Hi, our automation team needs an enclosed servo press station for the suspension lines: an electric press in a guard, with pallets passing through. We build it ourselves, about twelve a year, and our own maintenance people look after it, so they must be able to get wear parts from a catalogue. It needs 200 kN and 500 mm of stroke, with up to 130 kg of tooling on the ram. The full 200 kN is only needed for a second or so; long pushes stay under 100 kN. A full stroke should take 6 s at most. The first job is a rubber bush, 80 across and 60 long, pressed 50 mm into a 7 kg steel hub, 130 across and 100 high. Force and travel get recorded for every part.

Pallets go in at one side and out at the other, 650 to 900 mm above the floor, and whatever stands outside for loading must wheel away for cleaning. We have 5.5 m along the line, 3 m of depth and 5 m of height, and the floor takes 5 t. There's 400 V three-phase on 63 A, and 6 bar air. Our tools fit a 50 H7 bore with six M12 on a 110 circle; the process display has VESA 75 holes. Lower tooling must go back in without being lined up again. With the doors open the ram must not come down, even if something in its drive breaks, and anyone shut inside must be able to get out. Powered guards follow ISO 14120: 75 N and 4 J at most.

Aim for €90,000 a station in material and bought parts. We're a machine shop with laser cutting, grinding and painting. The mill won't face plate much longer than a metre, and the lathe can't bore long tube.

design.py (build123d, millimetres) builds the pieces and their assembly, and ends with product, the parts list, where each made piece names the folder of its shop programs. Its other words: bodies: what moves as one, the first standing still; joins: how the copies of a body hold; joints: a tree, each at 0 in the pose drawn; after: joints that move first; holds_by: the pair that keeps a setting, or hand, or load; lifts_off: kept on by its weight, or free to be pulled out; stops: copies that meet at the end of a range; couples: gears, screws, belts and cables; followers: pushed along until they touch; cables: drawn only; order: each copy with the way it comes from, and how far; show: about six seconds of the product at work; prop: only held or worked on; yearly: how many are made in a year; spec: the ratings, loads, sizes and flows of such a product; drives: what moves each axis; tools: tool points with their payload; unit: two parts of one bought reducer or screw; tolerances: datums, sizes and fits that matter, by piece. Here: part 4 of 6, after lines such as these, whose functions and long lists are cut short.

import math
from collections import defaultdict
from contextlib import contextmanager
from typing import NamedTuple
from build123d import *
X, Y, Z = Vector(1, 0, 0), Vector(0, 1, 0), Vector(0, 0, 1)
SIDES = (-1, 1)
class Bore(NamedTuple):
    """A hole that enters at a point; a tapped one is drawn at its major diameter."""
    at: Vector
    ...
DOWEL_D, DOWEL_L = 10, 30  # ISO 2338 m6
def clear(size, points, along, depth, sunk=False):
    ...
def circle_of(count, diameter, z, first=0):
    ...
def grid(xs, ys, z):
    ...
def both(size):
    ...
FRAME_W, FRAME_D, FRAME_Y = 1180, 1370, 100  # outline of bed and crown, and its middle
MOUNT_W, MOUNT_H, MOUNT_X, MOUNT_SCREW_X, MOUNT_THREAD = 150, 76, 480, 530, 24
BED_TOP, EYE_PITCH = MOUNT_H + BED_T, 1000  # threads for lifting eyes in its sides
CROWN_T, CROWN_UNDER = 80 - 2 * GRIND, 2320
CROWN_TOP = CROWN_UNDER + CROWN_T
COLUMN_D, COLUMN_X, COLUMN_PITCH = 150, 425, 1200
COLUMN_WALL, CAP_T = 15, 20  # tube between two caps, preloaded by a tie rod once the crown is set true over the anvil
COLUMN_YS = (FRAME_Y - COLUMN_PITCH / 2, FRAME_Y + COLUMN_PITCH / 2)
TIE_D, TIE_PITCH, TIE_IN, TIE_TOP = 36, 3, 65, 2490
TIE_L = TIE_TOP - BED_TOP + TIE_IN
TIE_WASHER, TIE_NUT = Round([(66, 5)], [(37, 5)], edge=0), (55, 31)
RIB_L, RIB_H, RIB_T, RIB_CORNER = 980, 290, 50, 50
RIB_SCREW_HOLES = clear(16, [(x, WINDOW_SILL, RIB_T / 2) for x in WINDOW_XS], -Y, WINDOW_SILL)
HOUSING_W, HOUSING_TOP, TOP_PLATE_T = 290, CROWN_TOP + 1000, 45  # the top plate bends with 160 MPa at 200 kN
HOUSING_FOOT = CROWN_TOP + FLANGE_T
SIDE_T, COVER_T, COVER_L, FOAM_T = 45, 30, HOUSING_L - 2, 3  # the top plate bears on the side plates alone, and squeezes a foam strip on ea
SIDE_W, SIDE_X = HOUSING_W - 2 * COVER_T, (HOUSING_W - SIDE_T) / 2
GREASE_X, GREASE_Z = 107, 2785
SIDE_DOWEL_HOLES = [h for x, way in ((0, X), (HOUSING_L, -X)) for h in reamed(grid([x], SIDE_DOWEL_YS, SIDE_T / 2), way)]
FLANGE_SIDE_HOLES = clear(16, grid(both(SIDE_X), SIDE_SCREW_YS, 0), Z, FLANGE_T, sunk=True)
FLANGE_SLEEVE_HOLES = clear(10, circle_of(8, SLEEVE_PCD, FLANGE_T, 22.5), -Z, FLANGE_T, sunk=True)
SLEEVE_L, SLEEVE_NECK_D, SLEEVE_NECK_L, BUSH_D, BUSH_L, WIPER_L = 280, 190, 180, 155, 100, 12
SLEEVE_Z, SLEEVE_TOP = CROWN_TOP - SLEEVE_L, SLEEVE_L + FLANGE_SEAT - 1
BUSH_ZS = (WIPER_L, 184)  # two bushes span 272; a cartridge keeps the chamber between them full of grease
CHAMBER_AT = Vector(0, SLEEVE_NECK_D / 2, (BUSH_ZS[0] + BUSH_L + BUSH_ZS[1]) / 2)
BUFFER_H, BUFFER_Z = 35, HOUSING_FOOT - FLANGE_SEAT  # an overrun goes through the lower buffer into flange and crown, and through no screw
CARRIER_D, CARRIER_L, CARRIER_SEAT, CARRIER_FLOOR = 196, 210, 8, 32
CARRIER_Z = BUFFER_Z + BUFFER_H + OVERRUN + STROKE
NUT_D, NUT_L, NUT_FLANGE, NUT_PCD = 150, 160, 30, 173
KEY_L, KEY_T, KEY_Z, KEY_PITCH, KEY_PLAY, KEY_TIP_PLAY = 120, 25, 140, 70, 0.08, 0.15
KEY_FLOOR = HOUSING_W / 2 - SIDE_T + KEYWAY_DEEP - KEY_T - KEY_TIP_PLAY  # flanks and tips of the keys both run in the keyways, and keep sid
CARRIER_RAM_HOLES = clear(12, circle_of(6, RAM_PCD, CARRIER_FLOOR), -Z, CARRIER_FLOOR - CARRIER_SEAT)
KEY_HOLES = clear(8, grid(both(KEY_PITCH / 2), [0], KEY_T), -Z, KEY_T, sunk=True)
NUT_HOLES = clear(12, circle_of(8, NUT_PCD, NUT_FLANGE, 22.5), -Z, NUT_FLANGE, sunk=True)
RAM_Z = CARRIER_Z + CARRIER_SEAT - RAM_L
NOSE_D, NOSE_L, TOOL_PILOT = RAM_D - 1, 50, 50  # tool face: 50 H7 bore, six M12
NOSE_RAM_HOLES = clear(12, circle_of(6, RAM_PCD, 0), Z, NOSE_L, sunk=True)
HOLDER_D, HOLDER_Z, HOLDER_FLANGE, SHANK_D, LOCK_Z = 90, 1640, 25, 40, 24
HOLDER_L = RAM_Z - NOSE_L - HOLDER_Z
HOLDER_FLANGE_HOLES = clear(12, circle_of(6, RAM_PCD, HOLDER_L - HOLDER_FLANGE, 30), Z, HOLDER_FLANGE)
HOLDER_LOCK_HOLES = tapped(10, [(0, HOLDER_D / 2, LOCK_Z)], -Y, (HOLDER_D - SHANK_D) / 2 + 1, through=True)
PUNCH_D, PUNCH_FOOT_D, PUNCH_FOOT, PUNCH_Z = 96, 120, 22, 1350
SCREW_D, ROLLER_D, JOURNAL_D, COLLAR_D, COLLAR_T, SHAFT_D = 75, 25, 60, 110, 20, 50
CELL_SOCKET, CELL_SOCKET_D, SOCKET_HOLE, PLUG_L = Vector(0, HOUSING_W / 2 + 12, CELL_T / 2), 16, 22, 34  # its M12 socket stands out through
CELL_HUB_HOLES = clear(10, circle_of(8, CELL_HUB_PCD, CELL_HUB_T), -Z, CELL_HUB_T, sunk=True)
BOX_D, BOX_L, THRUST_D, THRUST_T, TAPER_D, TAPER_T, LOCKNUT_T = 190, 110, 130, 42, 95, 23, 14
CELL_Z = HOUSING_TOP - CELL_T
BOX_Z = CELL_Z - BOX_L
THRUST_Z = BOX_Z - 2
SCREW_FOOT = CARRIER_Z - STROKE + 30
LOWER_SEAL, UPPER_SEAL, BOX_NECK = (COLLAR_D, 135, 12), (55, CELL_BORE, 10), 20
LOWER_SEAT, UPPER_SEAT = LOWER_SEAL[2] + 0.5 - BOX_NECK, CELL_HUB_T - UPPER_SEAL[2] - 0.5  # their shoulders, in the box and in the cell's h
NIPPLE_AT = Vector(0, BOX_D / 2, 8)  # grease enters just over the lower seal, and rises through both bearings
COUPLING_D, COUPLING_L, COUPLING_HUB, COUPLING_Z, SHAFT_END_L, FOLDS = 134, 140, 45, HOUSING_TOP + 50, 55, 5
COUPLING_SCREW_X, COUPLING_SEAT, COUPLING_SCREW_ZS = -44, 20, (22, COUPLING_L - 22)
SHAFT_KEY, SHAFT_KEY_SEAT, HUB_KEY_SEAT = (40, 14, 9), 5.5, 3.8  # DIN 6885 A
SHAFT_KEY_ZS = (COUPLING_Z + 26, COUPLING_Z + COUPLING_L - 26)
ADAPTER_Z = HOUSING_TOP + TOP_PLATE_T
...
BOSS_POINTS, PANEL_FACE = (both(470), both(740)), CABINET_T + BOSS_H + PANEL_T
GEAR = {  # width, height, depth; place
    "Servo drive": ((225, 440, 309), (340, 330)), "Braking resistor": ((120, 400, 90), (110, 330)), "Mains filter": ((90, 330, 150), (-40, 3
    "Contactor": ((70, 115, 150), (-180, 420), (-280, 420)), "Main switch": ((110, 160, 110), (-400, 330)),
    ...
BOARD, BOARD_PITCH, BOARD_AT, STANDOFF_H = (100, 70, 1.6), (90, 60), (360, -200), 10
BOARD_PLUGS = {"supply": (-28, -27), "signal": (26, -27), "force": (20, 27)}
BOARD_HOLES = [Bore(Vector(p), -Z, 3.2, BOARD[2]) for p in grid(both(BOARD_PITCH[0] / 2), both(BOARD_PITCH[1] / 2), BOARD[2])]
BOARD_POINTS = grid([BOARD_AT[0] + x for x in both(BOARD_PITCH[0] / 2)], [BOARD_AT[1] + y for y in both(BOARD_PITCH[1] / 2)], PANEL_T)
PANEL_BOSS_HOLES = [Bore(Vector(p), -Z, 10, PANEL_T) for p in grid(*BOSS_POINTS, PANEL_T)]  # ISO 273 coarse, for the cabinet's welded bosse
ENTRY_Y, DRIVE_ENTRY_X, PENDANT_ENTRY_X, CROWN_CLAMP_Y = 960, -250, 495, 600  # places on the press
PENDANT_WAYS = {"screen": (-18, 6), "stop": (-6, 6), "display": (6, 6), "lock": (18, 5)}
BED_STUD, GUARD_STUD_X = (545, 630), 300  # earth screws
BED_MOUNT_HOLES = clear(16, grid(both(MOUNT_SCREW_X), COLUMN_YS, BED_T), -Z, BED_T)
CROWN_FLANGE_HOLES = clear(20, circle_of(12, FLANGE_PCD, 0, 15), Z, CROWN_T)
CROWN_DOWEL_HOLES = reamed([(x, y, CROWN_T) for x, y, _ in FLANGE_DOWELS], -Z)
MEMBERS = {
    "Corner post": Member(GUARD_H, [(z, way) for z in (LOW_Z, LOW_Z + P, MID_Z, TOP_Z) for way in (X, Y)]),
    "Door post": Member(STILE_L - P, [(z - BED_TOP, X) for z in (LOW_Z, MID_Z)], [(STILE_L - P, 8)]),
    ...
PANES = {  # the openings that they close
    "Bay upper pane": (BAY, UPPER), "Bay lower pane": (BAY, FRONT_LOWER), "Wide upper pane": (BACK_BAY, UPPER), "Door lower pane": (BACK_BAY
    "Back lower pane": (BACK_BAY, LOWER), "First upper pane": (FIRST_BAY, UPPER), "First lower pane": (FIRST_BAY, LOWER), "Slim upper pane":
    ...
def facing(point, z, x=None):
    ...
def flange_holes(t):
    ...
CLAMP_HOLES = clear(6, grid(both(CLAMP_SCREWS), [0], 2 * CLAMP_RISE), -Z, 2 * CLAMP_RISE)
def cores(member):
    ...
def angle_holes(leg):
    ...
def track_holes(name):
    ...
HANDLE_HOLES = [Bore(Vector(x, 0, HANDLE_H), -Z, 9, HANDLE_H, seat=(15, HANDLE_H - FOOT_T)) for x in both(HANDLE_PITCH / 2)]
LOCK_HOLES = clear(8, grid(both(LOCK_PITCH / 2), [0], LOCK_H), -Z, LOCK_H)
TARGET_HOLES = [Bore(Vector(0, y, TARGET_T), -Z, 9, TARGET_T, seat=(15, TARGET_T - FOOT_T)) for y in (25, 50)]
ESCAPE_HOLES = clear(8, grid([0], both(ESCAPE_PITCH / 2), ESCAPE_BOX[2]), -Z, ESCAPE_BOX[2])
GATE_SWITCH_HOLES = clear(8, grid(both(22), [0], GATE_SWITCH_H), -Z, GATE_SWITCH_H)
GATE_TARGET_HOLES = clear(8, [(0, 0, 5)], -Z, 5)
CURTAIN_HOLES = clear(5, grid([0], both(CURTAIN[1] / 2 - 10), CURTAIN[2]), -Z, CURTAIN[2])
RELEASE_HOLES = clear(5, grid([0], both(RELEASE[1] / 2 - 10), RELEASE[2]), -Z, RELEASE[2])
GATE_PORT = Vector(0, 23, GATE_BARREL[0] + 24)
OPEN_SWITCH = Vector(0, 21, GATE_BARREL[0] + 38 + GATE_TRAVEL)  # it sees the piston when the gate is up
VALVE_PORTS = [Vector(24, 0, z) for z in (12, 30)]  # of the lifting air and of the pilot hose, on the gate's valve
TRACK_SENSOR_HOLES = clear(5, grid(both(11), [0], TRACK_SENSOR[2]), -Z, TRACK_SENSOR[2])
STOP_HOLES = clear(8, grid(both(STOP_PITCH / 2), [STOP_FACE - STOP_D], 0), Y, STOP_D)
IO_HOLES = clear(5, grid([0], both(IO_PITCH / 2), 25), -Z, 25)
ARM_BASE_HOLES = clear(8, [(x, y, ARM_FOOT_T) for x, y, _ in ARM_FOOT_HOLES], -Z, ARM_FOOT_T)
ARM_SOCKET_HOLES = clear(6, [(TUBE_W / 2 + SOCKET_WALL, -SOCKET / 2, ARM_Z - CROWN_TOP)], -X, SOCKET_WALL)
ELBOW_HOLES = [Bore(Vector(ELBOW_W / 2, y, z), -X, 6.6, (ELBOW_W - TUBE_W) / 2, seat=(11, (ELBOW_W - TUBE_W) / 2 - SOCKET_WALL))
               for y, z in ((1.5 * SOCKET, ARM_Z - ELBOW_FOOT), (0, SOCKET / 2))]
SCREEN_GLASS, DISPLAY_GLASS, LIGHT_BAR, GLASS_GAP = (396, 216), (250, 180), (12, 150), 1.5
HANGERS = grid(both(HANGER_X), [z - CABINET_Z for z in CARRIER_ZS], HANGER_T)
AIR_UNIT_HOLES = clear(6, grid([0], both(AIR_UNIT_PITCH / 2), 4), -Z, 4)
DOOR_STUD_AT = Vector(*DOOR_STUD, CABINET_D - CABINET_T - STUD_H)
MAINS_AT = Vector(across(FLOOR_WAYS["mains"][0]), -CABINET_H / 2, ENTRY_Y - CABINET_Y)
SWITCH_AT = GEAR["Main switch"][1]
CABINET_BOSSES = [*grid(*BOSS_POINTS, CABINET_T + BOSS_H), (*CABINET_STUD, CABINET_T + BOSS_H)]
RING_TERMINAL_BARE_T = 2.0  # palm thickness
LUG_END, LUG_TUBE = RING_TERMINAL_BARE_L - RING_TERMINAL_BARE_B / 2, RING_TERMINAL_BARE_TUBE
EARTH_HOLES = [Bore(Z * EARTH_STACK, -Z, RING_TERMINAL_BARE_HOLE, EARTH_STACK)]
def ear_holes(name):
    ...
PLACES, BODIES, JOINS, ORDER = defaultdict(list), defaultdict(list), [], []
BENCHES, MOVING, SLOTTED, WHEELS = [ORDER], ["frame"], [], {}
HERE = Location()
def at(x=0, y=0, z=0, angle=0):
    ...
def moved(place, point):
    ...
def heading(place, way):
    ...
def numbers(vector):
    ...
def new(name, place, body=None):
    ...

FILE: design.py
def step(labels, *moves):
    """Moves lead from the place outward; the first piece on a bench needs none."""
    entry = {"put": list(labels)}
    if len(moves) == 1:
        entry |= {"from": numbers(moves[0].normalized()), "travel": round(moves[0].length, 1)}
    elif moves:
        entry["path"] = [numbers(move) for move in moves]
    BENCHES[-1].append(entry)
    return entry["put"]


def fit(name, places, *moves, body=None):
    return step([new(name, place, body) for place in (places if isinstance(places, list) else [places])], *moves)


def join(kind, first, second):
    JOINS.append([first, second, kind])


@contextmanager
def aside(name, *moves):
    BENCHES.append([])
    yield
    steps = BENCHES.pop()
    BENCHES[-1].append({"group": name, "steps": steps})
    step([f"@{name}"], *moves)


@contextmanager
def moving(body):
    MOVING.append(body)
    yield
    MOVING.pop()


def member(name, start, along, x, *moves):
    place = facing(start, along, x)
    label, = fit(name, place, *moves)
    SLOTTED.append((label, MEMBERS[name], place, MOVING[-1], BENCHES[-1], BENCHES[-1][-1], []))


def slot_nut(face, way, name="Slot nut"):
    """Where a screw comes down on a slot, a nut was slid into that profile before it was fitted."""
    for label, bar, place, body, bench, entry, nuts in SLOTTED:
        local = moved(place.inverse(), face + way)
        if abs(local.X) < (P if bar.double else P / 2) and abs(local.Y) < P / 2 and 0 < local.Z < bar.length:
            if not nuts:
                group = f"{label} with nuts"
                slide = {"put": nuts, "from": numbers(heading(place, Z)), "travel": bar.length}
                bench.insert(bench.index(entry), {"group": group, "steps": [{"put": [label]}, slide]})
                entry["put"] = [f"@{group}"]
            nuts.append(new(name, facing(face + way * LIP, -way, heading(place, Z)), body))


def screws(name, holes, place=HERE, more=0, then=()):
    """Each comes along its hole, from so much more than its length, after the moves in then."""
    length, by_way = int(name.split("x")[-1]), defaultdict(list)
    for hole in holes:
        mouth, way = moved(place, hole.at), heading(place, hole.along)
        by_way[tuple(numbers(-way))].append(new(name, facing(mouth + way * hole.seat[1], -way)))
        slot_nut(mouth + way * hole.depth, way, "Slot nut M5" if " M5x" in name else "Slot nut")
    for way, labels in by_way.items():
        step(labels, Vector(way) * (length + holes[0].seat[1] + 2 + more), *then)


def dowels(host, holes, place):
    """Pressed to the floor of the blind holes of a copy."""
    for hole in holes:
        way = heading(place, hole.along)
        join("press", *fit("Dowel", facing(moved(place, hole.at) + way * hole.depth, -way), -way * DOWEL_L), host)


def screwed(name, place, move, screw, holes):
    fit(name, place, move)
    screws(screw, holes, place)


def through_bores(points, way, half=P / 2):
    """From the axis of a profile, through its access bores to the far lips."""
    return [Bore(Vector(p) - way * half, way, 0, 2 * half, seat=(ACCESS_D, 2 * half - LIP)) for p in points]


def core_screws(*ends, half=P / 2):
    """Each end is a point on the axis of the profile that the screw passes, and the way to the core that it enters."""
    by_way = defaultdict(list)
    for point, way in ends:
        by_way[tuple(way)].append(new("Button screw M8x20", facing(Vector(point) + way * (half - LIP), -way)))
    for way, labels in by_way.items():
        step(labels, Vector(way) * -(2 * half + 20))


def angle(name, corner, first, second, *then):
    place, leg = facing(corner, second, first), GUSSET if name == "Gusset" else BRACKET
    fit(name, place, (first + second) * 30, *then)
    screws("Button screw M8x16", angle_holes(leg), place, leg - FOOT_T, then)


def glaze(name, start, along, foot):
    """A pane, from above, into the opening that begins at the post whose middle is start and the rail whose top is foot."""
    width, height = PANES[name]
    middle = Vector(*start, foot + height / 2) + along * (width + P) / 2
    fit(name, facing(middle, along.cross(Z), along), Z * (GUARD_H - foot + P))


def cross_rail(name, start, along, z, x=Z):
    """A rail, from above, between two posts, and a screw through each."""
    first = Vector(*start, z)
    member(name, first + along * P / 2, along, x, Z * (GUARD_H - z + P))
    if MEMBERS[name].taps:
        levels = [Z * up for up in cores(MEMBERS[name])]
        core_screws(*(end for up in levels for end in ((first + up, along), (first + up + along * (MEMBERS[name].length + P), -along))))


def clamp_cables(place):
    out = heading(place, Z) * 20
    fit("Cable clamp", place, out)
    fit("Cable clamp", place * facing(Z * 2 * CLAMP_RISE, -Z, X), out)
    screws("Cap screw M6x50", CLAMP_HOLES, place)


def build_bed():
    fit("Wedge mount", [at(s * MOUNT_X, y, 0, 90 - 90 * s) for s in SIDES for y in COLUMN_YS])
    screwed("Bed", at(z=MOUNT_H), Z * 50, "Cap screw M16x120", BED_MOUNT_HOLES)
    earth("bed")


def build_fixture():
    base, sole, table = at(z=BED_TOP), at(z=SOLE_Z), at(z=TABLE_TOP - TABLE_T)
    fit("Base plate", base, Z * 50)
    for pin in fit("Base pin", [at(x, y, BED_TOP - PLATE_T) for x, y, _ in BASE_PINS], Z * 50):
        join("press", pin, "Base plate-1")
    screws("Cap screw M12x40", BASE_SCREW_HOLES, base)
    dowels("Base plate-1", BASE_DOWEL_HOLES, base)
    middle = SOLE_TOP + WALL_H / 2
    walls = [facing((s * (BOX_X - PLATE_T / 2), WALL_Y, middle), s * X, s * Y) for s in SIDES]
    yoke, valves = facing((0, PEDESTAL_YS[0], SOLE_TOP), -Y, X), at(*VALVES_AT, SOLE_TOP)
    with aside("fixture", Z * 100):
        fit("Sole plate", sole)
        step([new("Lift barrel", at(z=SOLE_TOP)), new("Lift rod", at(z=SOLE_TOP), "anvil")], Z * 30)
        screws("Cap screw M8x25", LIFTER_HOLES, at(z=SOLE_TOP))
        fit("Pedestal", at(z=SOLE_TOP), Z * 260)
        screws("Sunk screw M8x40", SOLE_PEDESTAL_HOLES, sole)
        fit("Backing block", at(0, BLOCK_Y, ANVIL_Z), Z * 30, body="block")
        with aside("pushers", -Y * 60):
            fit("Yoke", yoke)
            for x in both(PUSHER_X):
                place = facing((x, PEDESTAL_YS[0] - PLATE_T, PUSHER_Z), Y, -X)
                step([new("Pusher barrel", place), new("Pusher rod", place, "block")], -Y * 60)
            screws("Sunk screw M8x35", YOKE_PUSHER_HOLES, yoke)
        screws("Cap screw M10x40", YOKE_SCREW_HOLES, yoke)
        for s in SIDES:
            screwed("Hood", facing((s * HOOD_X, 0, SOLE_TOP + HOOD_H), -Z, -s * X), s * X * 90, "Cap screw M6x12", HOOD_HOLES)
        for k, wall in enumerate(walls, 1):
            with aside(f"side wall {k}", Z * 30):
                dowels(*fit("Side wall", wall), WALL_DOWEL_HOLES, wall)
        fit("Back wall", facing((0, BOX_YS[1], middle), -Y, X), Y * 40)
        fit("Valve terminal", valves, Z * 30)
        screws("Sunk screw M8x40", SOLE_SCREW_HOLES, sole)
        fit("Lift throttle", [valves * facing(port, Y, s * X) for s, port in zip(SIDES, THROTTLE_PORTS)], Y * 20)
        fit("Gate regulator", [valves * facing(port, Y, -X) for port in REGULATOR_PORTS], Y * 20)
        with aside("table", Z * 50):
            fit("Table", table)
            screwed("Anvil guide", at(z=TABLE_TOP - GUIDE_L), -Z * 30, "Cap screw M8x30", GUIDE_HOLES)
        screws("Button screw M8x30", TABLE_WALL_HOLES, table)
        with moving("anvil"):
            screwed("Anvil", at(z=ANVIL_Z), Z * ANVIL_TOP, "Cap screw M10x50", [ANVIL_HOLE])
        screwed("Sensor box", walls[1] * Pos(IO_X, 0, PLATE_T), X * 20, "Cap screw M5x35", IO_HOLES)
    for s in SIDES:
        screwed("Clamp rail", at(s * CLAMP_RAIL_X, CLAMP_RAIL_Y, SOLE_Z, 90 * s), s * X * 30, "Cap screw M10x55", CLAMP_RAIL_HOLES)
    clamp_cables(at(*FLOOR_CLAMP, SOLE_Z))


def build_frame():
    def corners(z, way=Z):
        return [facing(p, way, X) for p in grid(both(COLUMN_X), COLUMN_YS, z)]

    fit("Column cap", corners(BED_TOP), Z * 50)
    fit("Column", corners(BED_TOP + CAP_T), Z * 50)
    fit("Column cap", corners(CROWN_UNDER, -Z), Z * 50)
    dowels(*fit("Crown", at(z=CROWN_UNDER), Z * 50), CROWN_DOWEL_HOLES, at(z=CROWN_UNDER))
    fit("Tie rod", corners(BED_TOP - TIE_IN), Z * TIE_L)
    fit("Tie washer", corners(CROWN_TOP), Z * 100)
    fit("Tie nut", corners(CROWN_TOP + TIE_WASHER.outside[0][1]), Z * 100)
    for s in SIDES:
        place = facing((s * COLUMN_X - RIB_T / 2, FRAME_Y, CROWN_TOP), X, Y)
        fit("Rib", place, Z * 50)
        fit("Cap screw M16x70", [facing(moved(place, hole.at), Z) for hole in RIB_SCREW_HOLES], Z * (RIB_H + 40))


def build_spindle():
    carrier, nut = at(z=CARRIER_Z), at(z=CARRIER_Z + CARRIER_L)
    with moving("ram"):
        fit("Ram", at(z=RAM_Z))
        fit("Nut carrier", carrier, Z * 30)
        fit("Cap screw M12x45", [carrier * Pos(hole.at) for hole in CARRIER_RAM_HOLES], Z * (CARRIER_L + 20))
        for s in SIDES:
            screwed("Guide key", facing((s * KEY_FLOOR, 0, CARRIER_Z + KEY_Z), s * X, Z), s * X * 30, "Cap screw M8x25", KEY_HOLES)
        rollers = [new("Threaded roller", nut * Pos(p)) for p in circle_of(10, SCREW_D + ROLLER_D, 12 - NUT_L)]
        step([new("Roller screw", HERE, "screw"), new("Roller nut", nut), *rollers], Z * (CARRIER_Z + CARRIER_L - SCREW_FOOT + 10))
        screws("Cap screw M12x35", NUT_HOLES, nut)
    with aside("bearing box", Z * 300):
        fit("Bearing box", at(z=BOX_Z))
        step([new("Thrust cone", at(z=THRUST_Z), "screw"), new("Thrust cup", at(z=THRUST_Z))], -Z * 70)
        join("press", *fit("Lower seal", at(z=BOX_Z + LOWER_SEAT - LOWER_SEAL[2]), -Z * 20), "Bearing box-1")
        fit("Grease nipple", at(z=BOX_Z) * facing(NIPPLE_AT, Y), Y * 15)
        join("glue", *fit("Buffer", at(z=BOX_Z - BUFFER_H), -Z * 30), "Bearing box-1")
    step([new("Taper cone", at(z=CELL_Z - TAPER_T), "screw"), new("Taper cup", at(z=CELL_Z - TAPER_T))], Z * 200)
    fit("Locknut", at(z=CELL_Z), Z * 200, body="screw")
    screwed("Load cell", at(z=CELL_Z), Z * 200, "Cap screw M10x45", CELL_HUB_HOLES)
    join("press", *fit("Upper seal", at(z=CELL_Z + UPPER_SEAT), Z * 200), "Load cell-1")
    for inner, outer in (("Roller screw-1", "Thrust cone-1"), ("Roller screw-1", "Taper cone-1"), ("Thrust cup-1", "Bearing box-1"), ("Taper cup-1", "Bearing box-1")):
        join("press", inner, outer)


def build_actuator():
    flange, top = at(z=CROWN_TOP), at(z=HOUSING_TOP)
    back = facing((0, HOUSING_W / 2, 0), Y, X)
    with aside("actuator", Z * (CROWN_TOP - RAM_Z + 20)):
        fit("Base flange", flange)
        with aside("nose", -Z * 30):
            fit("Nose sleeve", at(z=SLEEVE_Z))
            for z, way in zip(BUSH_ZS, (-Z, Z)):
                join("press", *fit("Ram bush", at(z=SLEEVE_Z + z), way * (BUSH_L + 20)), "Nose sleeve-1")
            join("press", *fit("Wiper", at(z=SLEEVE_Z), -Z * 20), "Nose sleeve-1")
        screws("Cap screw M10x45", FLANGE_SLEEVE_HOLES, flange)
        join("glue", *fit("Buffer", at(z=BUFFER_Z), Z * 50), "Base flange-1")
        for s in SIDES:
            side = facing((s * HOUSING_W / 2, 0, HOUSING_FOOT), -s * X, Z)
            with aside(f"side plate {s}", Z * 30):
                dowels(*fit("Side plate", side), SIDE_DOWEL_HOLES, side)
        screws("Cap screw M16x50", FLANGE_SIDE_HOLES, flange)
        with aside("spindle", Z * (HOUSING_TOP - RAM_Z + 20)):
            build_spindle()
        for s, name in zip(SIDES, ("Front cover", "Back cover")):
            screwed(name, facing((0, s * SIDE_W / 2, HOUSING_FOOT), s * Y, Z), s * Y * 50, "Cap screw M20x45", COVER_HOLES)
            join("glue", *fit("Cover seal", at(0, s * (SIDE_W + COVER_T) / 2, HOUSING_FOOT + COVER_L), Z * 20), f"{name}-1")
        screwed("Top plate", top, Z * 130, "Cap screw M16x60", TOP_SIDE_HOLES)
        screws("Cap screw M10x50", TOP_CELL_HOLES, top)
        fit("Breather", at(*BREATHER_AT, ADAPTER_Z), Z * 20)
        fit("Vent filter", at(FILTER_X, 0, FILTER_Z) * back, Y * 25)
        fit("Lubricator", [at(x, 0, GREASE_Z) * back for x in both(GREASE_X)], Y * 20)
        fit("Grease plug", [at(z=z) * back for z in FILL_ZS], Y * 25)
        join("press", *fit("Socket sleeve", at(z=CELL_CABLE_Z) * back, Y * 30), "Back cover-1")
        fit("Force plug", at(z=CELL_Z) * facing(CELL_SOCKET, Y), Y * 20)
        lock = at(RAM_LOCK_X, 0, RAM_LOCK_Z) * back
        step([new("Ram lock", lock), new("Ram bolt", lock, "ram lock")], Y * 70)
        screws("Cap screw M8x30", RAM_LOCK_HOLES, lock)
        fit("Home switch", at(CLAMP_X + CLAMP_WAYS["home"][0], 0, SWITCH_Z) * back, Y * 60)
    screws("Cap screw M20x110", CROWN_FLANGE_HOLES, at(z=CROWN_UNDER), CROWN_UNDER - RAM_Z + 10)
    fit("Lubricator", at(z=SLEEVE_Z) * facing(CHAMBER_AT, Y), Y * 20)
    for place in (*(at(CLAMP_X, 0, z) * back for z in CLAMP_ZS), at(DRIVE_ENTRY_X, CROWN_CLAMP_Y, CROWN_TOP)):
        clamp_cables(place)
    with moving("ram"):
        screwed("Ram nose", at(z=RAM_Z - NOSE_L), -Z * 30, "Cap screw M12x60", NOSE_RAM_HOLES)
        fit("Tool holder", at(z=HOLDER_Z), -Z * 30)
        screws("Cap screw M12x45", HOLDER_FLANGE_HOLES, at(z=HOLDER_Z), HOLDER_L)
        fit("Punch", at(z=PUNCH_Z), -Z * 60)
        screws("Set screw M10x40", HOLDER_LOCK_HOLES, at(z=HOLDER_Z))


def build_drive():
    keys = [facing((SHAFT_D / 2 - SHAFT_KEY_SEAT, 0, z), X, Z) for z in SHAFT_KEY_ZS]
    gearbox, brake, motor = at(z=GEARBOX_Z), at(z=BRAKE_Z), at(z=MOTOR_Z)
    join("press", *fit("Shaft key", keys[0], X * 20, body="screw"), "Roller screw-1")
    clamp_screws = [facing((COUPLING_SCREW_X, COUPLING_SEAT, COUPLING_Z + z), Y) for z in COUPLING_SCREW_ZS]
    join("clamp", *fit("Coupling", at(z=COUPLING_Z), Z * 90, body="screw"), "Roller screw-1")
    fit("Cap screw M16x50", clamp_screws[0], Y * 100, body="screw")
    screwed("Adapter", at(z=ADAPTER_Z), Z * 180, "Cap screw M12x60", ADAPTER_FOOT_HOLES)
    with aside("gearbox", Z * 160):
        planets = [new("Planet", Pos(p), "screw") for p in circle_of(3, SUN_D + PLANET_D, GEARBOX_Z + 3)]
        step([new("Gearbox housing", gearbox), new("Planet carrier", HERE, "screw"), *planets, new("Sun shaft", HERE, "rotor")])
        join("press", *fit("Shaft key", keys[1], X * 20, body="screw"), "Planet carrier-1")
    screws("Cap screw M8x55", GEARBOX_HOLES, gearbox)
    fit("Cap screw M16x50", clamp_screws[1], Y * 150, body="screw")
    join("clamp", "Coupling-1", "Planet carrier-1")
    fit("Grease plug", at(z=ADAPTER_Z) * facing(ACCESS_AT, Y), Y * 40)
    screwed("Motor flange", at(z=MOTOR_FLANGE_Z), Z * 60, "Cap screw M8x50", MOTOR_FLANGE_NECK_HOLES)
    step([*(new(name, brake) for name in ("Brake housing", "Brake coil", "Brake armature")), new("Brake shaft", HERE, "rotor")], Z * 80)
    for hole in flange_holes(BRAKE_FOOT):  # under the brake's upper flange, with 138 of room for a ratchet
        fit("Cap screw M12x40", brake * Pos(hole.at), Z * 42, Vector(hole.at.X, hole.at.Y) / 2)
    bearings = [new("Motor bearing", motor * Pos(0, 0, z)) for z in MOTOR_BEARING_ZS]
    step([*(new(name, motor) for name in ("Motor housing", "Motor stator", "Encoder", "Encoder cap")), *bearings, new("Motor rotor", motor, "rotor")], Z * 70)
    screws("Cap screw M12x50", flange_holes(MOTOR_FOOT), motor)
    for side, z, hub, shaft, shell in ((-1, GEAR_HUB_Z, "Sun shaft-1", "Brake shaft-1", "Motor flange-1"), (1, BRAKE_HUB_Z, "Brake shaft-1", "Motor rotor-1", "Brake housing-1")):
        fit("Cap screw M8x35", facing((side * HUB_SCREW_X, -HUB_SEAT, z), -Y), -Y * 125, body="rotor")
        join("clamp", hub, shaft)
        join("press", *fit("Key plug", facing((side * HUB_SCREW_X, -MOTOR_W / 2, z), -Y), -Y * 20), shell)


def gate_box(s):
    return facing((s * (WALL_X - P / 2), INNER_POST_Y, GATE_BOX_Z), -s * X, -s * Y)


def build_side_wall(s):
    x = s * WALL_X
    member("Corner post", (x, FRONT_Y, 0), Z, X if s < 0 else Y, -Y * 50)
    member("Corner post", (x, BACK_Y, 0), Z, -Y if s < 0 else -X, Y * 50)
    cross_rail("Side plinth", (x, FRONT_Y), Y, BED_TOP + P)
    for y in SIDE_POST_YS:
        outward = Y * math.copysign(1, y)
        name, bores = ("Inner side post", -outward) if abs(y) == INNER_POST_Y else ("Outer side post", outward)
        member(name, (x, y, PLINTH_TOP), Z, bores, Z * 30)
    core_screws(*(((x, y, BED_TOP + P), Z) for y in SIDE_POST_YS), half=P)
    glaze("Sill pane", (x, -INNER_POST_Y), Y, PLINTH_TOP)
    cross_rail("Bay rail", (x, -INNER_POST_Y), Y, SILL_Z)
    bays = [("First", FRONT_Y), ("Last", OUTER_POST_Y), ("Bay", -INNER_POST_Y), ("Slim", -OUTER_POST_Y), ("Slim", INNER_POST_Y)]
    for bay, y in bays:
        if bay != "Bay":
            glaze(f"{bay} lower pane", (x, y), Y, PLINTH_TOP)
    for bay, y in bays:
        cross_rail(f"{bay} rail", (x, y), Y, MID_Z)
    for y in both(INNER_POST_Y + STRAP_PITCH):
        screwed("Strap", facing((x - s * P / 2, y, MID_Z), -s * X, Y), -s * X * 20, "Button screw M8x16", STRAP_HOLES)
    for bay, y in bays:
        glaze(f"{bay} upper pane", (x, y), Y, MID_Z + P / 2)
    cross_rail("Side top rail", (x, FRONT_Y), Y, TOP_Z)
    core_screws(*(((x, y, TOP_Z), -Z) for y in SIDE_POST_YS))
    for side, name in zip(SIDES, ("Grid mirror", "Light grid")):
        screwed(name, facing((x - s * P / 2, side * INNER_POST_Y, CURTAIN_Z), -s * X, -side * Y), -s * X * 20, "Cap screw M5x40", CURTAIN_HOLES)
    screwed("Sensor box", gate_box(s), -s * X * 20, "Cap screw M5x35", IO_HOLES)
    screwed("Release button", facing((x + s * P / 2, -OUTER_POST_Y, RELEASE_Z), s * X, Y), s * X * 20, "Cap screw M5x25", RELEASE_HOLES)


def build_back_wall():
    left = (-BACK_POST_X, BACK_Y)
    cross_rail("Back plinth", (-WALL_X, BACK_Y), X, BED_TOP + P)
    for s in SIDES:
        angle("Bracket", (s * TIE_BRACKET_X, BACK_Y - P / 2, BED_TOP), -Y, Z, Z * 100)
        member("Back post", (s * BACK_POST_X, BACK_Y, PLINTH_TOP), Z, s * X, Z * 30)
    core_screws(*(((x, BACK_Y, BED_TOP + P), Z) for x in both(BACK_POST_X)), half=P)
    glaze("Rear lower pane", left, X, PLINTH_TOP)
    cross_rail("Rear rail", left, X, CARRIER_ZS[0])
    for s in SIDES:
        glaze("Back lower pane", (s * BACK_POST_X, BACK_Y), s * X, PLINTH_TOP)
        cross_rail("Wide rail", (s * BACK_POST_X, BACK_Y), s * X, MID_Z)
    glaze("Rear middle pane", left, X, CARRIER_ZS[0] + P / 2)
    cross_rail("Rear rail", left, X, CARRIER_ZS[1])
    glaze("Rear upper pane", left, X, CARRIER_ZS[1] + P / 2)
    for s in SIDES:
        glaze("Wide upper pane", (s * BACK_POST_X, BACK_Y), s * X, MID_Z + P / 2)
    cross_rail("Back top rail", (-WALL_X, BACK_Y), X, TOP_Z)
    core_screws(*(((x, BACK_Y, TOP_Z), -Z) for x in both(BACK_POST_X)))
    for x in both(TIE_BRACKET_X):
        angle("Gusset", (x, BACK_Y - P / 2, CROWN_UNDER), -Y, -Z, -Z * 100)


ESCAPE = facing((DOOR_POST_X, FRONT_Y + P / 2, ESCAPE_Z), Y, -X)


def build_front_wall():
    for s in SIDES:
        post, out = (s * DOOR_POST_X, FRONT_Y), s * X
        member("Bay rail", Vector(*post, LOW_Z) + out * P / 2, out, Z, -out * 30)
        member("Door post", (*post, BED_TOP), Z, out, -Y * 50)
        core_screws(((*post, LOW_Z), out), ((s * WALL_X, FRONT_Y, LOW_Z), -out))
        glaze("Bay lower pane", post, out, LOW_Z + P / 2)
        cross_rail("Bay rail", post, out, MID_Z)
        glaze("Bay upper pane", post, out, MID_Z + P / 2)
    member("Door sill", (P / 2 - DOOR_POST_X, FRONT_Y, LOW_Z), X, Z, -Y * 50)
    for s in SIDES:
        angle("Bracket", (s * (DOOR_POST_X - P / 2), FRONT_Y, LOW_Z + P / 2), -s * X, Z)
    doorway = (-X * 60, -Y * 250)
    step([new("Escape box", ESCAPE), new("Escape button", ESCAPE * Pos(0, 0, ESCAPE_BOX[2]))], Y * 10, *doorway)
    screws("Cap screw M8x55", ESCAPE_HOLES, ESCAPE, then=doorway)
    cross_rail("Front top rail", (-WALL_X, FRONT_Y), X, TOP_Z)
    core_screws(*(((x, FRONT_Y, TOP_Z), -Z) for x in both(DOOR_POST_X)))
    for s in SIDES:
        angle("Gusset", (s * TIE_BRACKET_X, FRONT_Y + P / 2, CROWN_UNDER), Y, -Z, -Z * 100)
        trim = facing((s * TRIM_X, TRIM_Y, GUARD_H + TRIM_H / 2), Y, X)
        screwed("Roof trim", trim, Z * 20, "Button screw M8x12", TRIM_HOLES[1::2])
    lock = facing((0, FRONT_Y, TOP_Z - P / 2), -Z, X)
    step([new("Door lock", lock), new("Lock bolt", lock, "lock")], -Z * 20)
    screws("Cap screw M8x40", LOCK_HOLES, lock)


def hang_track(name, place, sliders, body):
    step([new(name, place), *(new(f"{name} slider", place * Pos(x, 0, 0), body) for x in sliders)], heading(place, Z) * 30)
    screws("Button screw M8x12", track_holes(name), place)


def build_door(s, body):
    out, stile = s * X, (s * (DOOR_GAP + P / 2), DOOR_Y)
    for z in (TOP_Z, LOW_Z):
        hang_track("Door track", facing((0, FRONT_Y - P / 2, z), -Y, out), DOOR_SLIDER_XS, body)
    with moving(body):
        with aside(body, -Y * 50):
            member("Door stile", (*stile, BED_TOP), Z, out)
            member("Door rail", Vector(*stile, LOW_Z) + out * P / 2, out, Y, out * 30)
            member("Door stile", Vector(*stile, BED_TOP) + out * (DOOR_W - P), Z, -out, out * 30)
            core_screws(((*stile, LOW_Z), out), (Vector(*stile, LOW_Z) + out * (DOOR_W - P), -out))
            glaze("Door lower pane", stile, out, LOW_Z + P / 2)
            cross_rail("Wide rail", stile, out, MID_Z)
            glaze("Wide upper pane", stile, out, MID_Z + P / 2)
            cross_rail("Door rail", stile, out, TOP_Z, Y)
            screwed("Handle", facing((stile[0], DOOR_Y - P / 2, MID_Z), -Y, Z), -Y * 20, "Button screw M8x16", HANDLE_HOLES)
            screwed("Lock target", facing((stile[0], DOOR_Y + P / 2, BOLT_Z), Y, X), Y * 20, "Button screw M8x16", TARGET_HOLES)
        sliders = [(s * x, DOOR_Y, z) for x in DOOR_SLIDER_XS for z in (TOP_Z, LOW_Z)]
        screws("Button screw M8x12", through_bores(sliders, Y))

def build_gate(s, body):
    out, x = s * X, s * GATE_X
    screwed("Gate switch", facing((s * WALL_X, GATE_SWITCH_Y, MID_Z - P / 2), -Z, s * Y), -Z * 20, "Cap screw M8x25", GATE_SWITCH_HOLES)
    for y in both(INNER_POST_Y):
        hang_track("Gate track", facing((s * (WALL_X + P / 2), y, 0), out, Z), GATE_SLIDER_ZS, body)
    with moving(body):
        with aside(body, out * 50):
            foot = GATE_FOOT + P / 2
            member("Gate stile", (x, -INNER_POST_Y, GATE_FOOT + (s > 0) * GATE_H), -s * Z, -out)
            member("Bay rail", (x, P / 2 - INNER_POST_Y, foot), Y, Z, Y * 30)
            member("Gate stile", (x, INNER_POST_Y, GATE_FOOT + (s < 0) * GATE_H), s * Z, -out, Y * 30)
            core_screws(((x, -INNER_POST_Y, foot), Y), ((x, INNER_POST_Y, foot), -Y))
            glaze("Gate pane", (x, -INNER_POST_Y), Y, GATE_FOOT + P)
            cross_rail("Bay rail", (x, -INNER_POST_Y), Y, GATE_FOOT + GATE_H - P / 2)
            target = facing((x - s * P / 2, GATE_SWITCH_Y, GATE_FOOT + GATE_H - P / 2), -out, Y)
            screwed("Gate target", target, -out * 20, "Button screw M8x16", GATE_TARGET_HOLES)
        screws("Button screw M8x12", through_bores([(x, y, z) for y in both(INNER_POST_Y) for z in GATE_SLIDER_ZS], -out))
    member("Crossbar", (s * (WALL_X + P), -CROSSBAR_L / 2, CROSSBAR_Z), Y, -out, out * 30)
    screws("Button screw M8x16", through_bores(grid([s * (WALL_X + P)], both(INNER_POST_Y), CROSSBAR_Z), -out))
    cylinder, eye = at(s * GATE_CYLINDER_X, 0, CROSSBAR_Z), GATE_CYLINDER_X + EYE_W / 2
    fit("Top spacer", facing((s * (WALL_X + 1.5 * P), 0, CROSSBAR_Z), out), out * 20)
    fit("Rod spacer", facing((s * (GATE_X + P / 2), 0, GATE_FOOT + P / 2), out), out * 20, body=body)
    step([new("Gate barrel", cylinder), new("Gate rod", cylinder, body)], out * 30)
    valve = cylinder * facing(GATE_PORT, Y, Z)
    fit("Gate valve", valve, Y * 20)
    fit("Gate throttle", valve * facing(VALVE_PORTS[0], X, s * Y), Z * 20)
    screws("Cap screw M8x55", clear(8, [(s * eye, 0, CROSSBAR_Z)], -out, eye - WALL_X - 1.5 * P))
    with moving(body):
        screws("Cap screw M8x40", clear(8, [(s * eye, 0, GATE_FOOT + P / 2)], -out, eye - GATE_X - P / 2))


def fit_wheels(xs, side, driven=()):
    """Each wheel is a body of its own, on the stud or motor hub that is screwed to the rail."""
    labels = []
    for x in xs:
        spot = Vector(x, side * (RAIL_Y - P / 2), WHEEL_Z)
        place, (fixed, turning) = facing(spot, -side * Y, X), ("Drive hub", "Drive wheel") if x in driven else ("Wheel stud", "Conveyor wheel")
        body = f"{turning.lower()} {len(PLACES[turning]) + 1}"
        WHEELS[body] = spot
        labels += [new(fixed, place), new(turning, place, body)]
        slot_nut(spot, side * Y)
    step(labels, -side * Y * 20)


def build_conveyor():
    stop = at(STOP_X, STOP_Y, WHEEL_Z)
    for side, name in ((1, "back rail"), (-1, "front rail")):
        with aside(name, Z * 40, X * 2 * (WALL_X + P)):
            member("Inner rail", (-WALL_X - P / 2, side * RAIL_Y, RAIL_UNDER + P), X, Z)
            fit_wheels(INNER_WHEEL_XS, side, DRIVEN_XS if side < 0 else ())
            if side > 0:
                step([new("Stop body", stop), new("Stop pin", stop, "stop")], -Y * 40)
                screws("Cap screw M8x70", STOP_HOLES, stop)
                for x in (*both(WALL_X), CREEP_X):
                    screwed("Pallet sensor", facing((x, RAIL_Y - P / 2, WHEEL_Z), -Y, X), -Y * 20, "Cap screw M5x50", TRACK_SENSOR_HOLES)
        for s in SIDES:
            angle("Bracket", (s * (WALL_X - P / 2), side * RAIL_Y, RAIL_UNDER), -s * X, -Z)


def build_trolley(s):
    legs, out = [s * x for x in LEG_XS], s * X
    with aside(f"trolley {s}", out * 50):
        for side in SIDES:
            y, inward = side * RAIL_Y, -side * Y
            member("Trolley leg", (legs[0], y, LEG_FOOT), Z, X, *([-inward * 30] if side > 0 else []))
            member("Trolley stretcher", (legs[0] + s * P / 2, y, STRETCHER_Z), out, Z, out * 30)
            member("Trolley leg", (legs[1], y, LEG_FOOT), Z, X, out * 30)
            member("Trolley rail", (s * TROLLEY_X - TROLLEY_L / 2, y, RAIL_UNDER + P), X, Z, Z * 30)
            for x, toward in zip(legs, (out, -out)):
                angle("Bracket", Vector(x, y, STRETCHER_Z - P / 2) + toward * P / 2, toward, -Z)
                for way in (X, -X):
                    angle("Gusset", Vector(x, y, RAIL_UNDER) + way * P / 2, way, -Z)
                for z in CROSS_ZS:
                    if side < 0:
                        member("Trolley rung", (x, y + P / 2, z), Y, Z, Y * 30)
                    angle("Bracket", Vector(x, y, z - P / 2) + inward * P / 2, inward, -Z)
        for x, toward in zip(legs, (out, -out)):
            for y in both(RAIL_Y):
                place = facing((x, y, CASTOR_H), Z, toward)
                fit("Leg plate", place, -Z * 20)
                k = len(PLACES["Castor head"]) + 1
                step([new("Castor head", place), new("Castor fork", place, f"castor {k}"), new("Castor wheel", place, f"castor wheel {k}")], -Z * 40)
        for side in SIDES:
            fit_wheels([s * x for x in TROLLEY_WHEEL_XS], side)
        spot = Vector(s * END_STOP_X, P / 2 - RAIL_Y, END_STOP_Z)
        fit("End stop", facing(spot, Y), Y * 20)
        slot_nut(spot, -Y)
    for y in both(RAIL_Y):
        screwed("Docking latch", facing((s * (WALL_X + P / 2), y, RAIL_UNDER), -Z, out), -Z * 20, "Button screw M8x16", LATCH_HOLES)


CONSOLE = facing((ARM_X, DROP_FACE_Y, CONSOLE_Z), -Y, X)
SHELF_PLACE = facing((ARM_X, DROP_FACE_Y, SHELF_Z), Z, -Y)
DISPLAY_PLACE = SHELF_PLACE * facing(VESA_AT + Y * DISPLAY_X, SLOPE_FACE, Y)
BUTTONS = ("White button", "Mode selector", "Green button", "Jog selector", "Key selector", "Blue button", "Stop button", "Blank plug")


def build_pendant():
    base, elbow = at(ARM_X, ARM_BASE_Y, CROWN_TOP), at(ARM_X, DROP_Y, ELBOW_FOOT)
    front = CONSOLE * Pos(0, 0, CASE_D)
    screen, strip = (front * Pos(0, up, CONSOLE_T) for up in (SCREEN_UP, STRIP_UP))
    screwed("Arm base", base, Z * 30, "Cap screw M8x25", ARM_BASE_HOLES)
    fit("Arm tube", facing((ARM_X, ARM_BASE_Y, ARM_Z), -Y, X), -Y * 60)
    screws("Cap screw M6x16", ARM_SOCKET_HOLES, base)
    step([new("Elbow", elbow), new("Elbow lid", elbow)], -Y * 60)
    fit("Drop tube", at(ARM_X, DROP_Y, DROP_FOOT), -Z * 60)
    screws("Cap screw M6x16", ELBOW_HOLES, elbow)
    for grommet in fit("Grommet", [facing((ARM_X, DROP_FACE_Y, z), -Y) for z in GROMMET_ZS], -Y * 15):
        join("snap", grommet, "Drop tube-1")
    screwed("Console case", CONSOLE, -Y * 20, "Cap screw M6x10", CASE_TUBE_HOLES)
    with aside("console front", -Y * 60):
        fit("Console front", front)
        join("glue", *step([new("Touch panel", screen), new("Touch glass", screen)], -Y * 60))
        screws("Cap screw M4x16", FRONT_SCREEN_HOLES, front)
        fit("Button strip", strip, -Y * 20)
        screws("Cap screw M4x14", FRONT_STRIP_HOLES, front)
        for name, x in zip(BUTTONS, BUTTON_XS):
            if name == "Stop button":
                fit("Stop legend", strip * Pos(x, 0, STRIP_T), -Y * 10)
            fit(name, strip * Pos(x, 0, STRIP_T + (name == "Stop button")), -Y * 30)
            fit("Ring nut" if name == "Blank plug" else "Contact block", strip * Pos(x, 0, 0), Y * 30)
    screws("Cap screw M4x8", CASE_LIP_HOLES, CONSOLE)
    screwed("Display shelf", SHELF_PLACE, -Y * 20, "Cap screw M6x12", SHELF_TUBE_HOLES)
    bars = [new("Light bar", DISPLAY_PLACE * Pos(x, 0, 0)) for x in both((DISPLAY[0] - LIGHT_BAR[0]) / 2)]
    display, *bonded = step([new("Display", DISPLAY_PLACE), new("Display glass", DISPLAY_PLACE), *bars], -Y * 30)
    for part in bonded:
        join("glue", display, part)
    screws("Cap screw M4x14", SHELF_VESA_HOLES, SHELF_PLACE)


CABINET = facing((CABINET_X, CABINET_Y, CABINET_Z), Y, -X)
AIR_UNIT_PLACE = CABINET * facing(AIR_UNIT_AT, X, -Z)
EARTHS = {
    "bed": at(*BED_STUD, BED_TOP), "guard": facing((GUARD_STUD_X, BACK_Y + P / 2, LOW_Z), Y, X),
    "cabinet": CABINET * Pos(CABINET_BOSSES[-1]), "door": CABINET * facing(DOOR_STUD_AT, -Z, -X),
}


def earth(name):
    """The lug lies between two toothed washers: one bites into the metal, one locks the screw."""
    for piece, z in (("Toothed washer", 0), ("Earth lug", WASHER_T), ("Toothed washer", WASHER_T + RING_TERMINAL_BARE_T)):
        fit(piece, EARTHS[name] * Pos(0, 0, z), heading(EARTHS[name], Z) * 15)
    screws("Button screw M8x16", EARTH_HOLES, EARTHS[name])


def build_cabinet():
    for z in CARRIER_ZS:
        member("Cabinet rail", (CARRIER_X[0], BACK_Y + P, z), X, -Y, Y * 30)
        screws("Button screw M8x16", through_bores(grid(CARRIER_SCREWS, [BACK_Y + P], z), -Y))
    screwed("Cabinet", CABINET, Y * 30, "Button screw M8x16", clear(8, HANGERS, -Z, HANGER_T))
    fit("Mains gland", CABINET * facing(MAINS_AT, -Y), -Z * 20)
    screwed("Air unit", AIR_UNIT_PLACE, -X * 20, "Cap screw M6x12", AIR_UNIT_HOLES)
    for name in ("guard", "cabinet"):
        earth(name)
    panel, board = CABINET * Pos(0, 0, PANEL_FACE - PANEL_T), CABINET * Pos(*BOARD_AT, PANEL_FACE + STANDOFF_H)
    with aside("switchgear", Y * CABINET_D):
        fit("Mounting plate", panel)
        for name, (_, *spots) in GEAR.items():
            for spot in spots:
                place = CABINET * Pos(*spot, PANEL_FACE)
                step([new(part, place) for part in (name, *["Switch shaft"] * (name == "Main switch"))], Y * 20)
                screws("Cap screw M5x8", ear_holes(name), place)
        fit("Standoff", [panel * Pos(p) for p in BOARD_POINTS], Y * 15)
        screwed("Amplifier board", board, Y * 15, "Cap screw M3x6", BOARD_HOLES)
    screws("Button screw M8x16", PANEL_BOSS_HOLES, panel)
    with moving("cabinet door"), aside("cabinet door", Z * 24, Y * 100):
        step([new("Cabinet door", CABINET), new("Cabinet fan", CABINET), new("Switch handle", CABINET * Pos(*SWITCH_AT, CABINET_D))])
        earth("door")


def load_pallet():
    with aside("pallet", Z * 100):
        fit("Pallet", at(PALLET_X, 0, PALLET_Z), body="pallet")
        fit("Nest", at(PALLET_X, 0, NEST_Z), Z * 90, body="nest")
        join("rests", *fit("Work hub", at(PALLET_X, 0, WORK_Z), Z * 20, body="nest"), "Nest-1")
        fit("Work bush", at(PALLET_X, 0, BUSH_Z), Z * 20, body="bush")


BUSH_Z = WORK_Z + WORK_H - WORK_BUSH[1] + PRESS_IN
DOORS, GATES = ("left door", "right door"), ("left gate", "right gate")

build_bed()
build_fixture()
build_frame()
build_actuator()
build_drive()
for side in SIDES:
    build_side_wall(side)
build_back_wall()
build_conveyor()
load_pallet()
build_front_wall()
for side, door, gate in zip(SIDES, DOORS, GATES):
    build_door(side, door)
    build_gate(side, gate)
    build_trolley(side)
build_pendant()
build_cabinet()


def copies(name, piece):
    return [place * piece for place in PLACES[name]]


# ---------------------------------------------------------------- cables and hoses

EARTH = "#8fb52e rubber"


def run(d, finish, *points, body="frame"):
    """A cable along straight lines, each corner rounded to a little over three diameters."""
    points = [Vector(p) for p in points]
    ways = [(b - a).normalized() for a, b in zip(points, points[1:])]
    through = [(points[0], ways[0])]
    for corner, before, after in zip(points[1:], ways, ways[1:]):
        reach = 3.3 * d * math.tan(math.radians(before.get_angle(after)) / 2)
        through += [(corner - before * reach, before), (corner + after * reach, after)]
    through.append((points[-1], ways[-1]))
    return {"d": d, "finish": finish, "through": [[body, numbers(p), numbers(way)] for p, way in through]}


def inside(*points):
    """Points in the cabinet: across, up and out."""
    return [moved(CABINET, p) for p in points]


def terminal(name, end, shift=0, out=70, number=0):
    """On the top (1) or bottom (-1) of a device in the cabinet."""
    (_, height, _), *spots = GEAR[name]
    return Vector(spots[number][0] + shift, spots[number][1] + end * height / 2, out)


def board_plug(name):
    return Vector(BOARD_AT[0] + BOARD_PLUGS[name][0], BOARD_AT[1] + BOARD_PLUGS[name][1], PANEL_FACE + STANDOFF_H + BOARD[2])


def link(d, finish, start, up, end):
    """From one terminal to another, by a level run at the height up."""
    return run(d, finish, *inside(start, (start.X, up, start.Z), (end.X, up, end.Z), end))


def drive_cables():
    lane, socket = HOUSING_W / 2 + CLAMP_RISE, MOTOR_W / 2
    x = {name: CLAMP_X + place for name, (place, _) in CLAMP_WAYS.items()}
    starts = {
        "motor": [(x["motor"] + 20, socket + 38, MOTOR_Z + 270), (x["motor"] + 20, 215, MOTOR_Z + 270), (x["motor"], 215, 3250)],
        "encoder": [(0, ENCODER_D / 2 + 23, MOTOR_Z + MOTOR_L + 25), (0, 190, MOTOR_Z + MOTOR_L + 25), (0, 190, MOTOR_Z + 200), (x["encoder"], 190, MOTOR_Z - 50), (x["encoder"], 190, 3250)],
        "brake": [(x["brake"], socket + 20, BRAKE_Z + 100), (x["brake"], lane, BRAKE_Z + 100)],
        "force": [(0, CELL_SOCKET.Y + PLUG_L, CELL_CABLE_Z), (0, 215, CELL_CABLE_Z), (45, 215, CELL_CABLE_Z - 30), (45, 215, FILL_ZS[0] - 25), (0, 215, SWITCH_Z - 40)],
        "home": [(x["home"], HOUSING_W / 2 + 22, SWITCH_Z), (x["home"], 195, SWITCH_Z), (x["home"], 195, SWITCH_Z - 50)],
        "ram lock": [(RAM_LOCK_X, 200, RAM_LOCK_Z - RAM_LOCK_D / 2), (RAM_LOCK_X, 200, RAM_LOCK_Z - RAM_LOCK_D / 2 - 22)],
    }
    ends = {name: terminal("Servo drive", 1, shift, 160) for name, shift in (("motor", 70), ("encoder", 20), ("home", -20))}
    cables = []
    for name, (place, d) in CLAMP_WAYS.items():
        roof = DRIVE_ENTRY_X + place
        points = [*starts[name], *([(x[name], lane, CLAMP_ZS[0] + 60)] if name != "brake" else []), (x[name], lane, HOUSING_FOOT + 20), (x[name], 290, HOUSING_FOOT + 20),
                  (roof, CROWN_CLAMP_Y - 70, CROWN_TOP + CLAMP_RISE), (roof, ENTRY_Y, CROWN_TOP + CLAMP_RISE), (roof, ENTRY_Y, CABINET_Z + CABINET_H / 2 - 50)]
        if name in ends:
            points += inside(ends[name] + Y * 70, ends[name])
        elif name == "brake":
            relay = terminal("Brake relay", 1, 10)
            points += inside((495, 640, 40), (495, -260, 40), relay + Y * 60, relay)
        elif name == "ram lock":
            plc = terminal("Safety PLC", 1, 110, 40)
            points += inside((200, 640, plc.Z), (200, plc.Y + 45, plc.Z), plc + Y * 45, plc)
        else:
            plug = board_plug(name)
            points += inside((475, 640, 40), (475, 40, 40), (plug.X, plug.Y + 90, 75), plug + Z * 39, plug)
        cables.append(run(d, {"motor": "orange rubber", "encoder": "green rubber"}.get(name, "black rubber"), *points))
    return cables


def pendant_cables():
    face, hole, roof = DROP_FACE_Y, CONSOLE_Z + CASE_CABLE_UP, CABINET_Z + CABINET_H / 2 - 50
    screen_back, display_back = face - CASE_D - CONSOLE_T + 45, moved(DISPLAY_PLACE, (0, (DISPLAY_PLACE.position.Z - DISPLAY_CABLE_Z) / SLOPE.Z, 0))
    stop = moved(CONSOLE, (BUTTON_XS[6], STRIP_UP + 19, CASE_D + CONSOLE_T - 30))
    starts = {
        "screen": (-7, [(ARM_X - 7, screen_back, hole), (ARM_X - 7, DROP_Y, hole)]),
        "stop": (0, [stop, (stop.X, stop.Y, stop.Z + 14), (stop.X, face - 13, stop.Z + 30), (ARM_X, face - 21, hole - 50), (ARM_X, face - 21, hole), (ARM_X, DROP_Y, hole)]),
        "display": (7, [(ARM_X + 7, display_back.Y, DISPLAY_CABLE_Z), (ARM_X + 7, DROP_Y, DISPLAY_CABLE_Z)]),
    }
    ends = {"screen": terminal("Network switch", 1), "stop": terminal("Safety PLC", 1, -90), "display": terminal("Process monitor", 1), "lock": terminal("Safety PLC", 1, -110)}
    cables = []
    for k, (name, (place, d)) in enumerate(PENDANT_WAYS.items()):
        entry, end, level = PENDANT_ENTRY_X + place, ends[name], 20 - 15 * k
        if name in starts:
            x = ARM_X + starts[name][0]
            points = [*starts[name][1], (x, DROP_Y, ARM_Z - 4), (x, ARM_BASE_Y + 75, ARM_Z - 4), (x, ARM_BASE_Y + 75, CROWN_TOP + d),
                      (x, ARM_BASE_Y + 200, CROWN_TOP + d), (entry, FRAME_Y + 300, CROWN_TOP + d), (entry, ENTRY_Y, CROWN_TOP + d)]
        else:
            z, gap = TOP_Z - P / 2 - LOCK_H / 2, (GUARD_H + CROWN_UNDER) / 2
            points = [(0, FRONT_Y + LOCK_BACK, z), (0, FRONT_Y + 80, z), (200, -380, gap), (entry, -300, gap), (entry, ENTRY_Y, gap)]
        lane = -340 + 6.5 * k
        cables.append(run(d, "#9aa3a0 plastic", *points, (entry, ENTRY_Y, roof), *inside((lane, 600, 50), (lane, level, 50), (end.X, level, end.Z), end)))
    return cables


def escape_cable():
    """Up the door post and under the top rail into the lock, whose solenoid and both channels it breaks."""
    post, behind, under, lock = DOOR_POST_X, FRONT_Y + P / 2 + 5, TOP_Z - P / 2 - 3, TOP_Z - P / 2 - LOCK_H / 2
    return run(5, "#9aa3a0 plastic", (post, behind, ESCAPE_Z + ESCAPE_BOX[1] / 2), (post, behind, under - 90), (post - 35, behind, under - 55), (post - 70, FRONT_Y + 5, under),
               (LOCK_PITCH + 40, FRONT_Y + 5, under), (LOCK_PITCH, FRONT_Y + 5, lock), (LOCK_PITCH / 2 + 10, FRONT_Y + 5, lock))


def console_wiring():
    """From each contact block to the next, and so to the stop button's cable."""
    tops = [moved(CONSOLE, (x, STRIP_UP + 19, CASE_D + CONSOLE_T - 30)) for x in BUTTON_XS[:-1]]
    return [run(3, "blue rubber", a + X * 9, a + X * 9 + Z * 14, b - X * 9 + Z * 14, b - X * 9) for a, b in zip(tops, tops[1:])]


RAIL_LANE, POST_LANE = RAIL_Y + P / 2 + 4, INNER_POST_Y - P / 2 - 4  # hoses and cables are tied along the back rail and up the inner posts


def to_pallet_sensor(x):
    plug = Vector(x, RAIL_Y - P / 2 - TRACK_SENSOR[2], WHEEL_Z - 11)
    return [plug - Y * 18, plug]


def sensor_cables():
    """To the box on the fixture."""
    def socket(k):
        return Vector(BOX_X + PLATE_T / 2 + 35, WALL_Y + IO_X, SOLE_TOP + WALL_H / 2 + IO_SOCKETS[k])

    def riser(k, lane, z):
        return [socket(k), (lane, socket(k).Y, socket(k).Z), (lane, socket(k).Y, z)]

    under, sensor, lane = RAIL_UNDER - 40, STOP_X + 18, TABLE_W / 2 + 18
    lines = [[*riser(4, lane, under), (lane, RAIL_Y, under), (sensor + 60, RAIL_Y, under), (sensor, STOP_Y, under), (sensor, STOP_Y, WHEEL_Z - 40)]]
    under, lane, (before, plug) = RAIL_UNDER - 22, TABLE_W / 2 + 8, to_pallet_sensor(CREEP_X)
    lines.append([*riser(5, lane, under), (lane, RAIL_Y, under), (CREEP_X + 40, RAIL_Y, under), (CREEP_X, before.Y, under), before, plug])
    start, plug, front, wall, behind = socket(2), LIFTER_PLUG + Z * SOLE_TOP, BOX_YS[0] - 20, BOX_X - 40, HOOD_L / 2 + 45
    lines.append([start, (324, start.Y, start.Z), (324, front, start.Z), (wall, front, start.Z), (wall, behind, start.Z), (wall, behind, plug.Z), (0, behind, plug.Z), plug])
    for k, side in enumerate(SIDES):
        start, lane, y, over = socket(1 - k), 312 - 12 * k, PEDESTAL_YS[0] - PLATE_T + PUSHER_SWITCHES[0], PUSHER_Z + 64 - 6 * k
        lines.append([start, (lane, start.Y, start.Z), (lane, y, start.Z), (lane, y, over), (side * PUSHER_X, y, over), (side * PUSHER_X, y, PUSHER_Z + 43)])
        lines.append([(side * PUSHER_X, y - 12, PUSHER_Z + 39), (side * PUSHER_X, y + 12 - BLOCK_TRAVEL, PUSHER_Z + 39)])
    return [run(4, "grey rubber", *line) for line in lines]


def gate_cables(s):
    """To the box of one gateway: release button, pallet sensor, gate up, gate shut and light grid."""
    face, gap, front, behind = WALL_X - P / 2, WALL_X + P / 2 + STAND_OFF / 2, 18 - POST_LANE, INNER_POST_Y + CURTAIN[0] / 2 + 4
    sill, shut, up = SILL_Z + P / 2 + 10, MID_Z - (P + GATE_SWITCH_H) / 2, CROSSBAR_Z + OPEN_SWITCH.Z
    before, plug = to_pallet_sensor(WALL_X)

    def socket(k, reach):
        z = GATE_BOX_Z + IO_SOCKETS[k]
        return [(face - 35, INNER_POST_Y, z), (face - reach, INNER_POST_Y, z)]

    lines = [
        [*socket(1, 60), (face - 60, front, GATE_BOX_Z + IO_SOCKETS[1]), (face - 60, front, sill), (gap, front, sill),
         (gap, -OUTER_POST_Y, sill), (gap, -OUTER_POST_Y, RELEASE_Z - RELEASE[1] / 2)],
        [*socket(2, 60), (face - 60, before.Y, GATE_BOX_Z + IO_SOCKETS[2]), (face - 60, before.Y, before.Z), before, plug],
        [*socket(3, 68), (face - 68, behind, 645), (face - 27, behind, 730), (face - 27, behind, shut - 18), (face - 27, RAIL_LANE, shut - 18), (gap, RAIL_LANE, shut - 18),
         (gap, RAIL_LANE, up), (GATE_CYLINDER_X, OPEN_SWITCH.Y + 40, up), (GATE_CYLINDER_X, OPEN_SWITCH.Y, up)],
        [*socket(4, 60), (face - 60, behind, 640), (face - 20, behind, 720), (face - 20, behind, shut), (face - 20, GATE_SWITCH_Y, shut), (WALL_X - GATE_SWITCH_BACK, GATE_SWITCH_Y, shut)],
        [*socket(5, 52), (face - 52, INNER_POST_Y, 630), (face - 15, INNER_POST_Y, 700), (face - 15, INNER_POST_Y, CURTAIN_Z - CURTAIN[1] / 2)],
    ]
    return [run(4, "grey rubber", *((s * x, y, z) for x, y, z in line)) for line in lines]


HUB_Y, HUB_UNDER = P / 2 - RAIL_Y + HUB_FOOT[2] / 2, WHEEL_Z - HUB_FOOT[1] / 2  # the sockets of the hub motors


def conveyor_cables():
    """From each hub motor to the next, under the wheels between them."""
    z = WHEEL_Z - WHEEL_D / 2 - 15
    return [run(6, "grey rubber", (a + 12, HUB_Y, HUB_UNDER), (a + 12, HUB_Y, z), (b - 12, HUB_Y, z), (b - 12, HUB_Y, HUB_UNDER)) for a, b in zip(DRIVEN_XS, DRIVEN_XS[1:])]


UNDER_Z = BED_TOP - 55  # cables pass under the guard at this height


def from_fixture(x, turn, z=UNDER_Z):
    """Off the sole plate, through the clamp, and down behind the bed."""
    return [(x, turn + 25, SOLE_TOP), (x, FLOOR_CLAMP[1] + 130, SOLE_TOP), (x, FLOOR_CLAMP[1] + 130, z)]


def lug_end(name, beyond=0):
    return moved(EARTHS[name], (LUG_END + beyond, 0, WASHER_T + LUG_TUBE / 2))
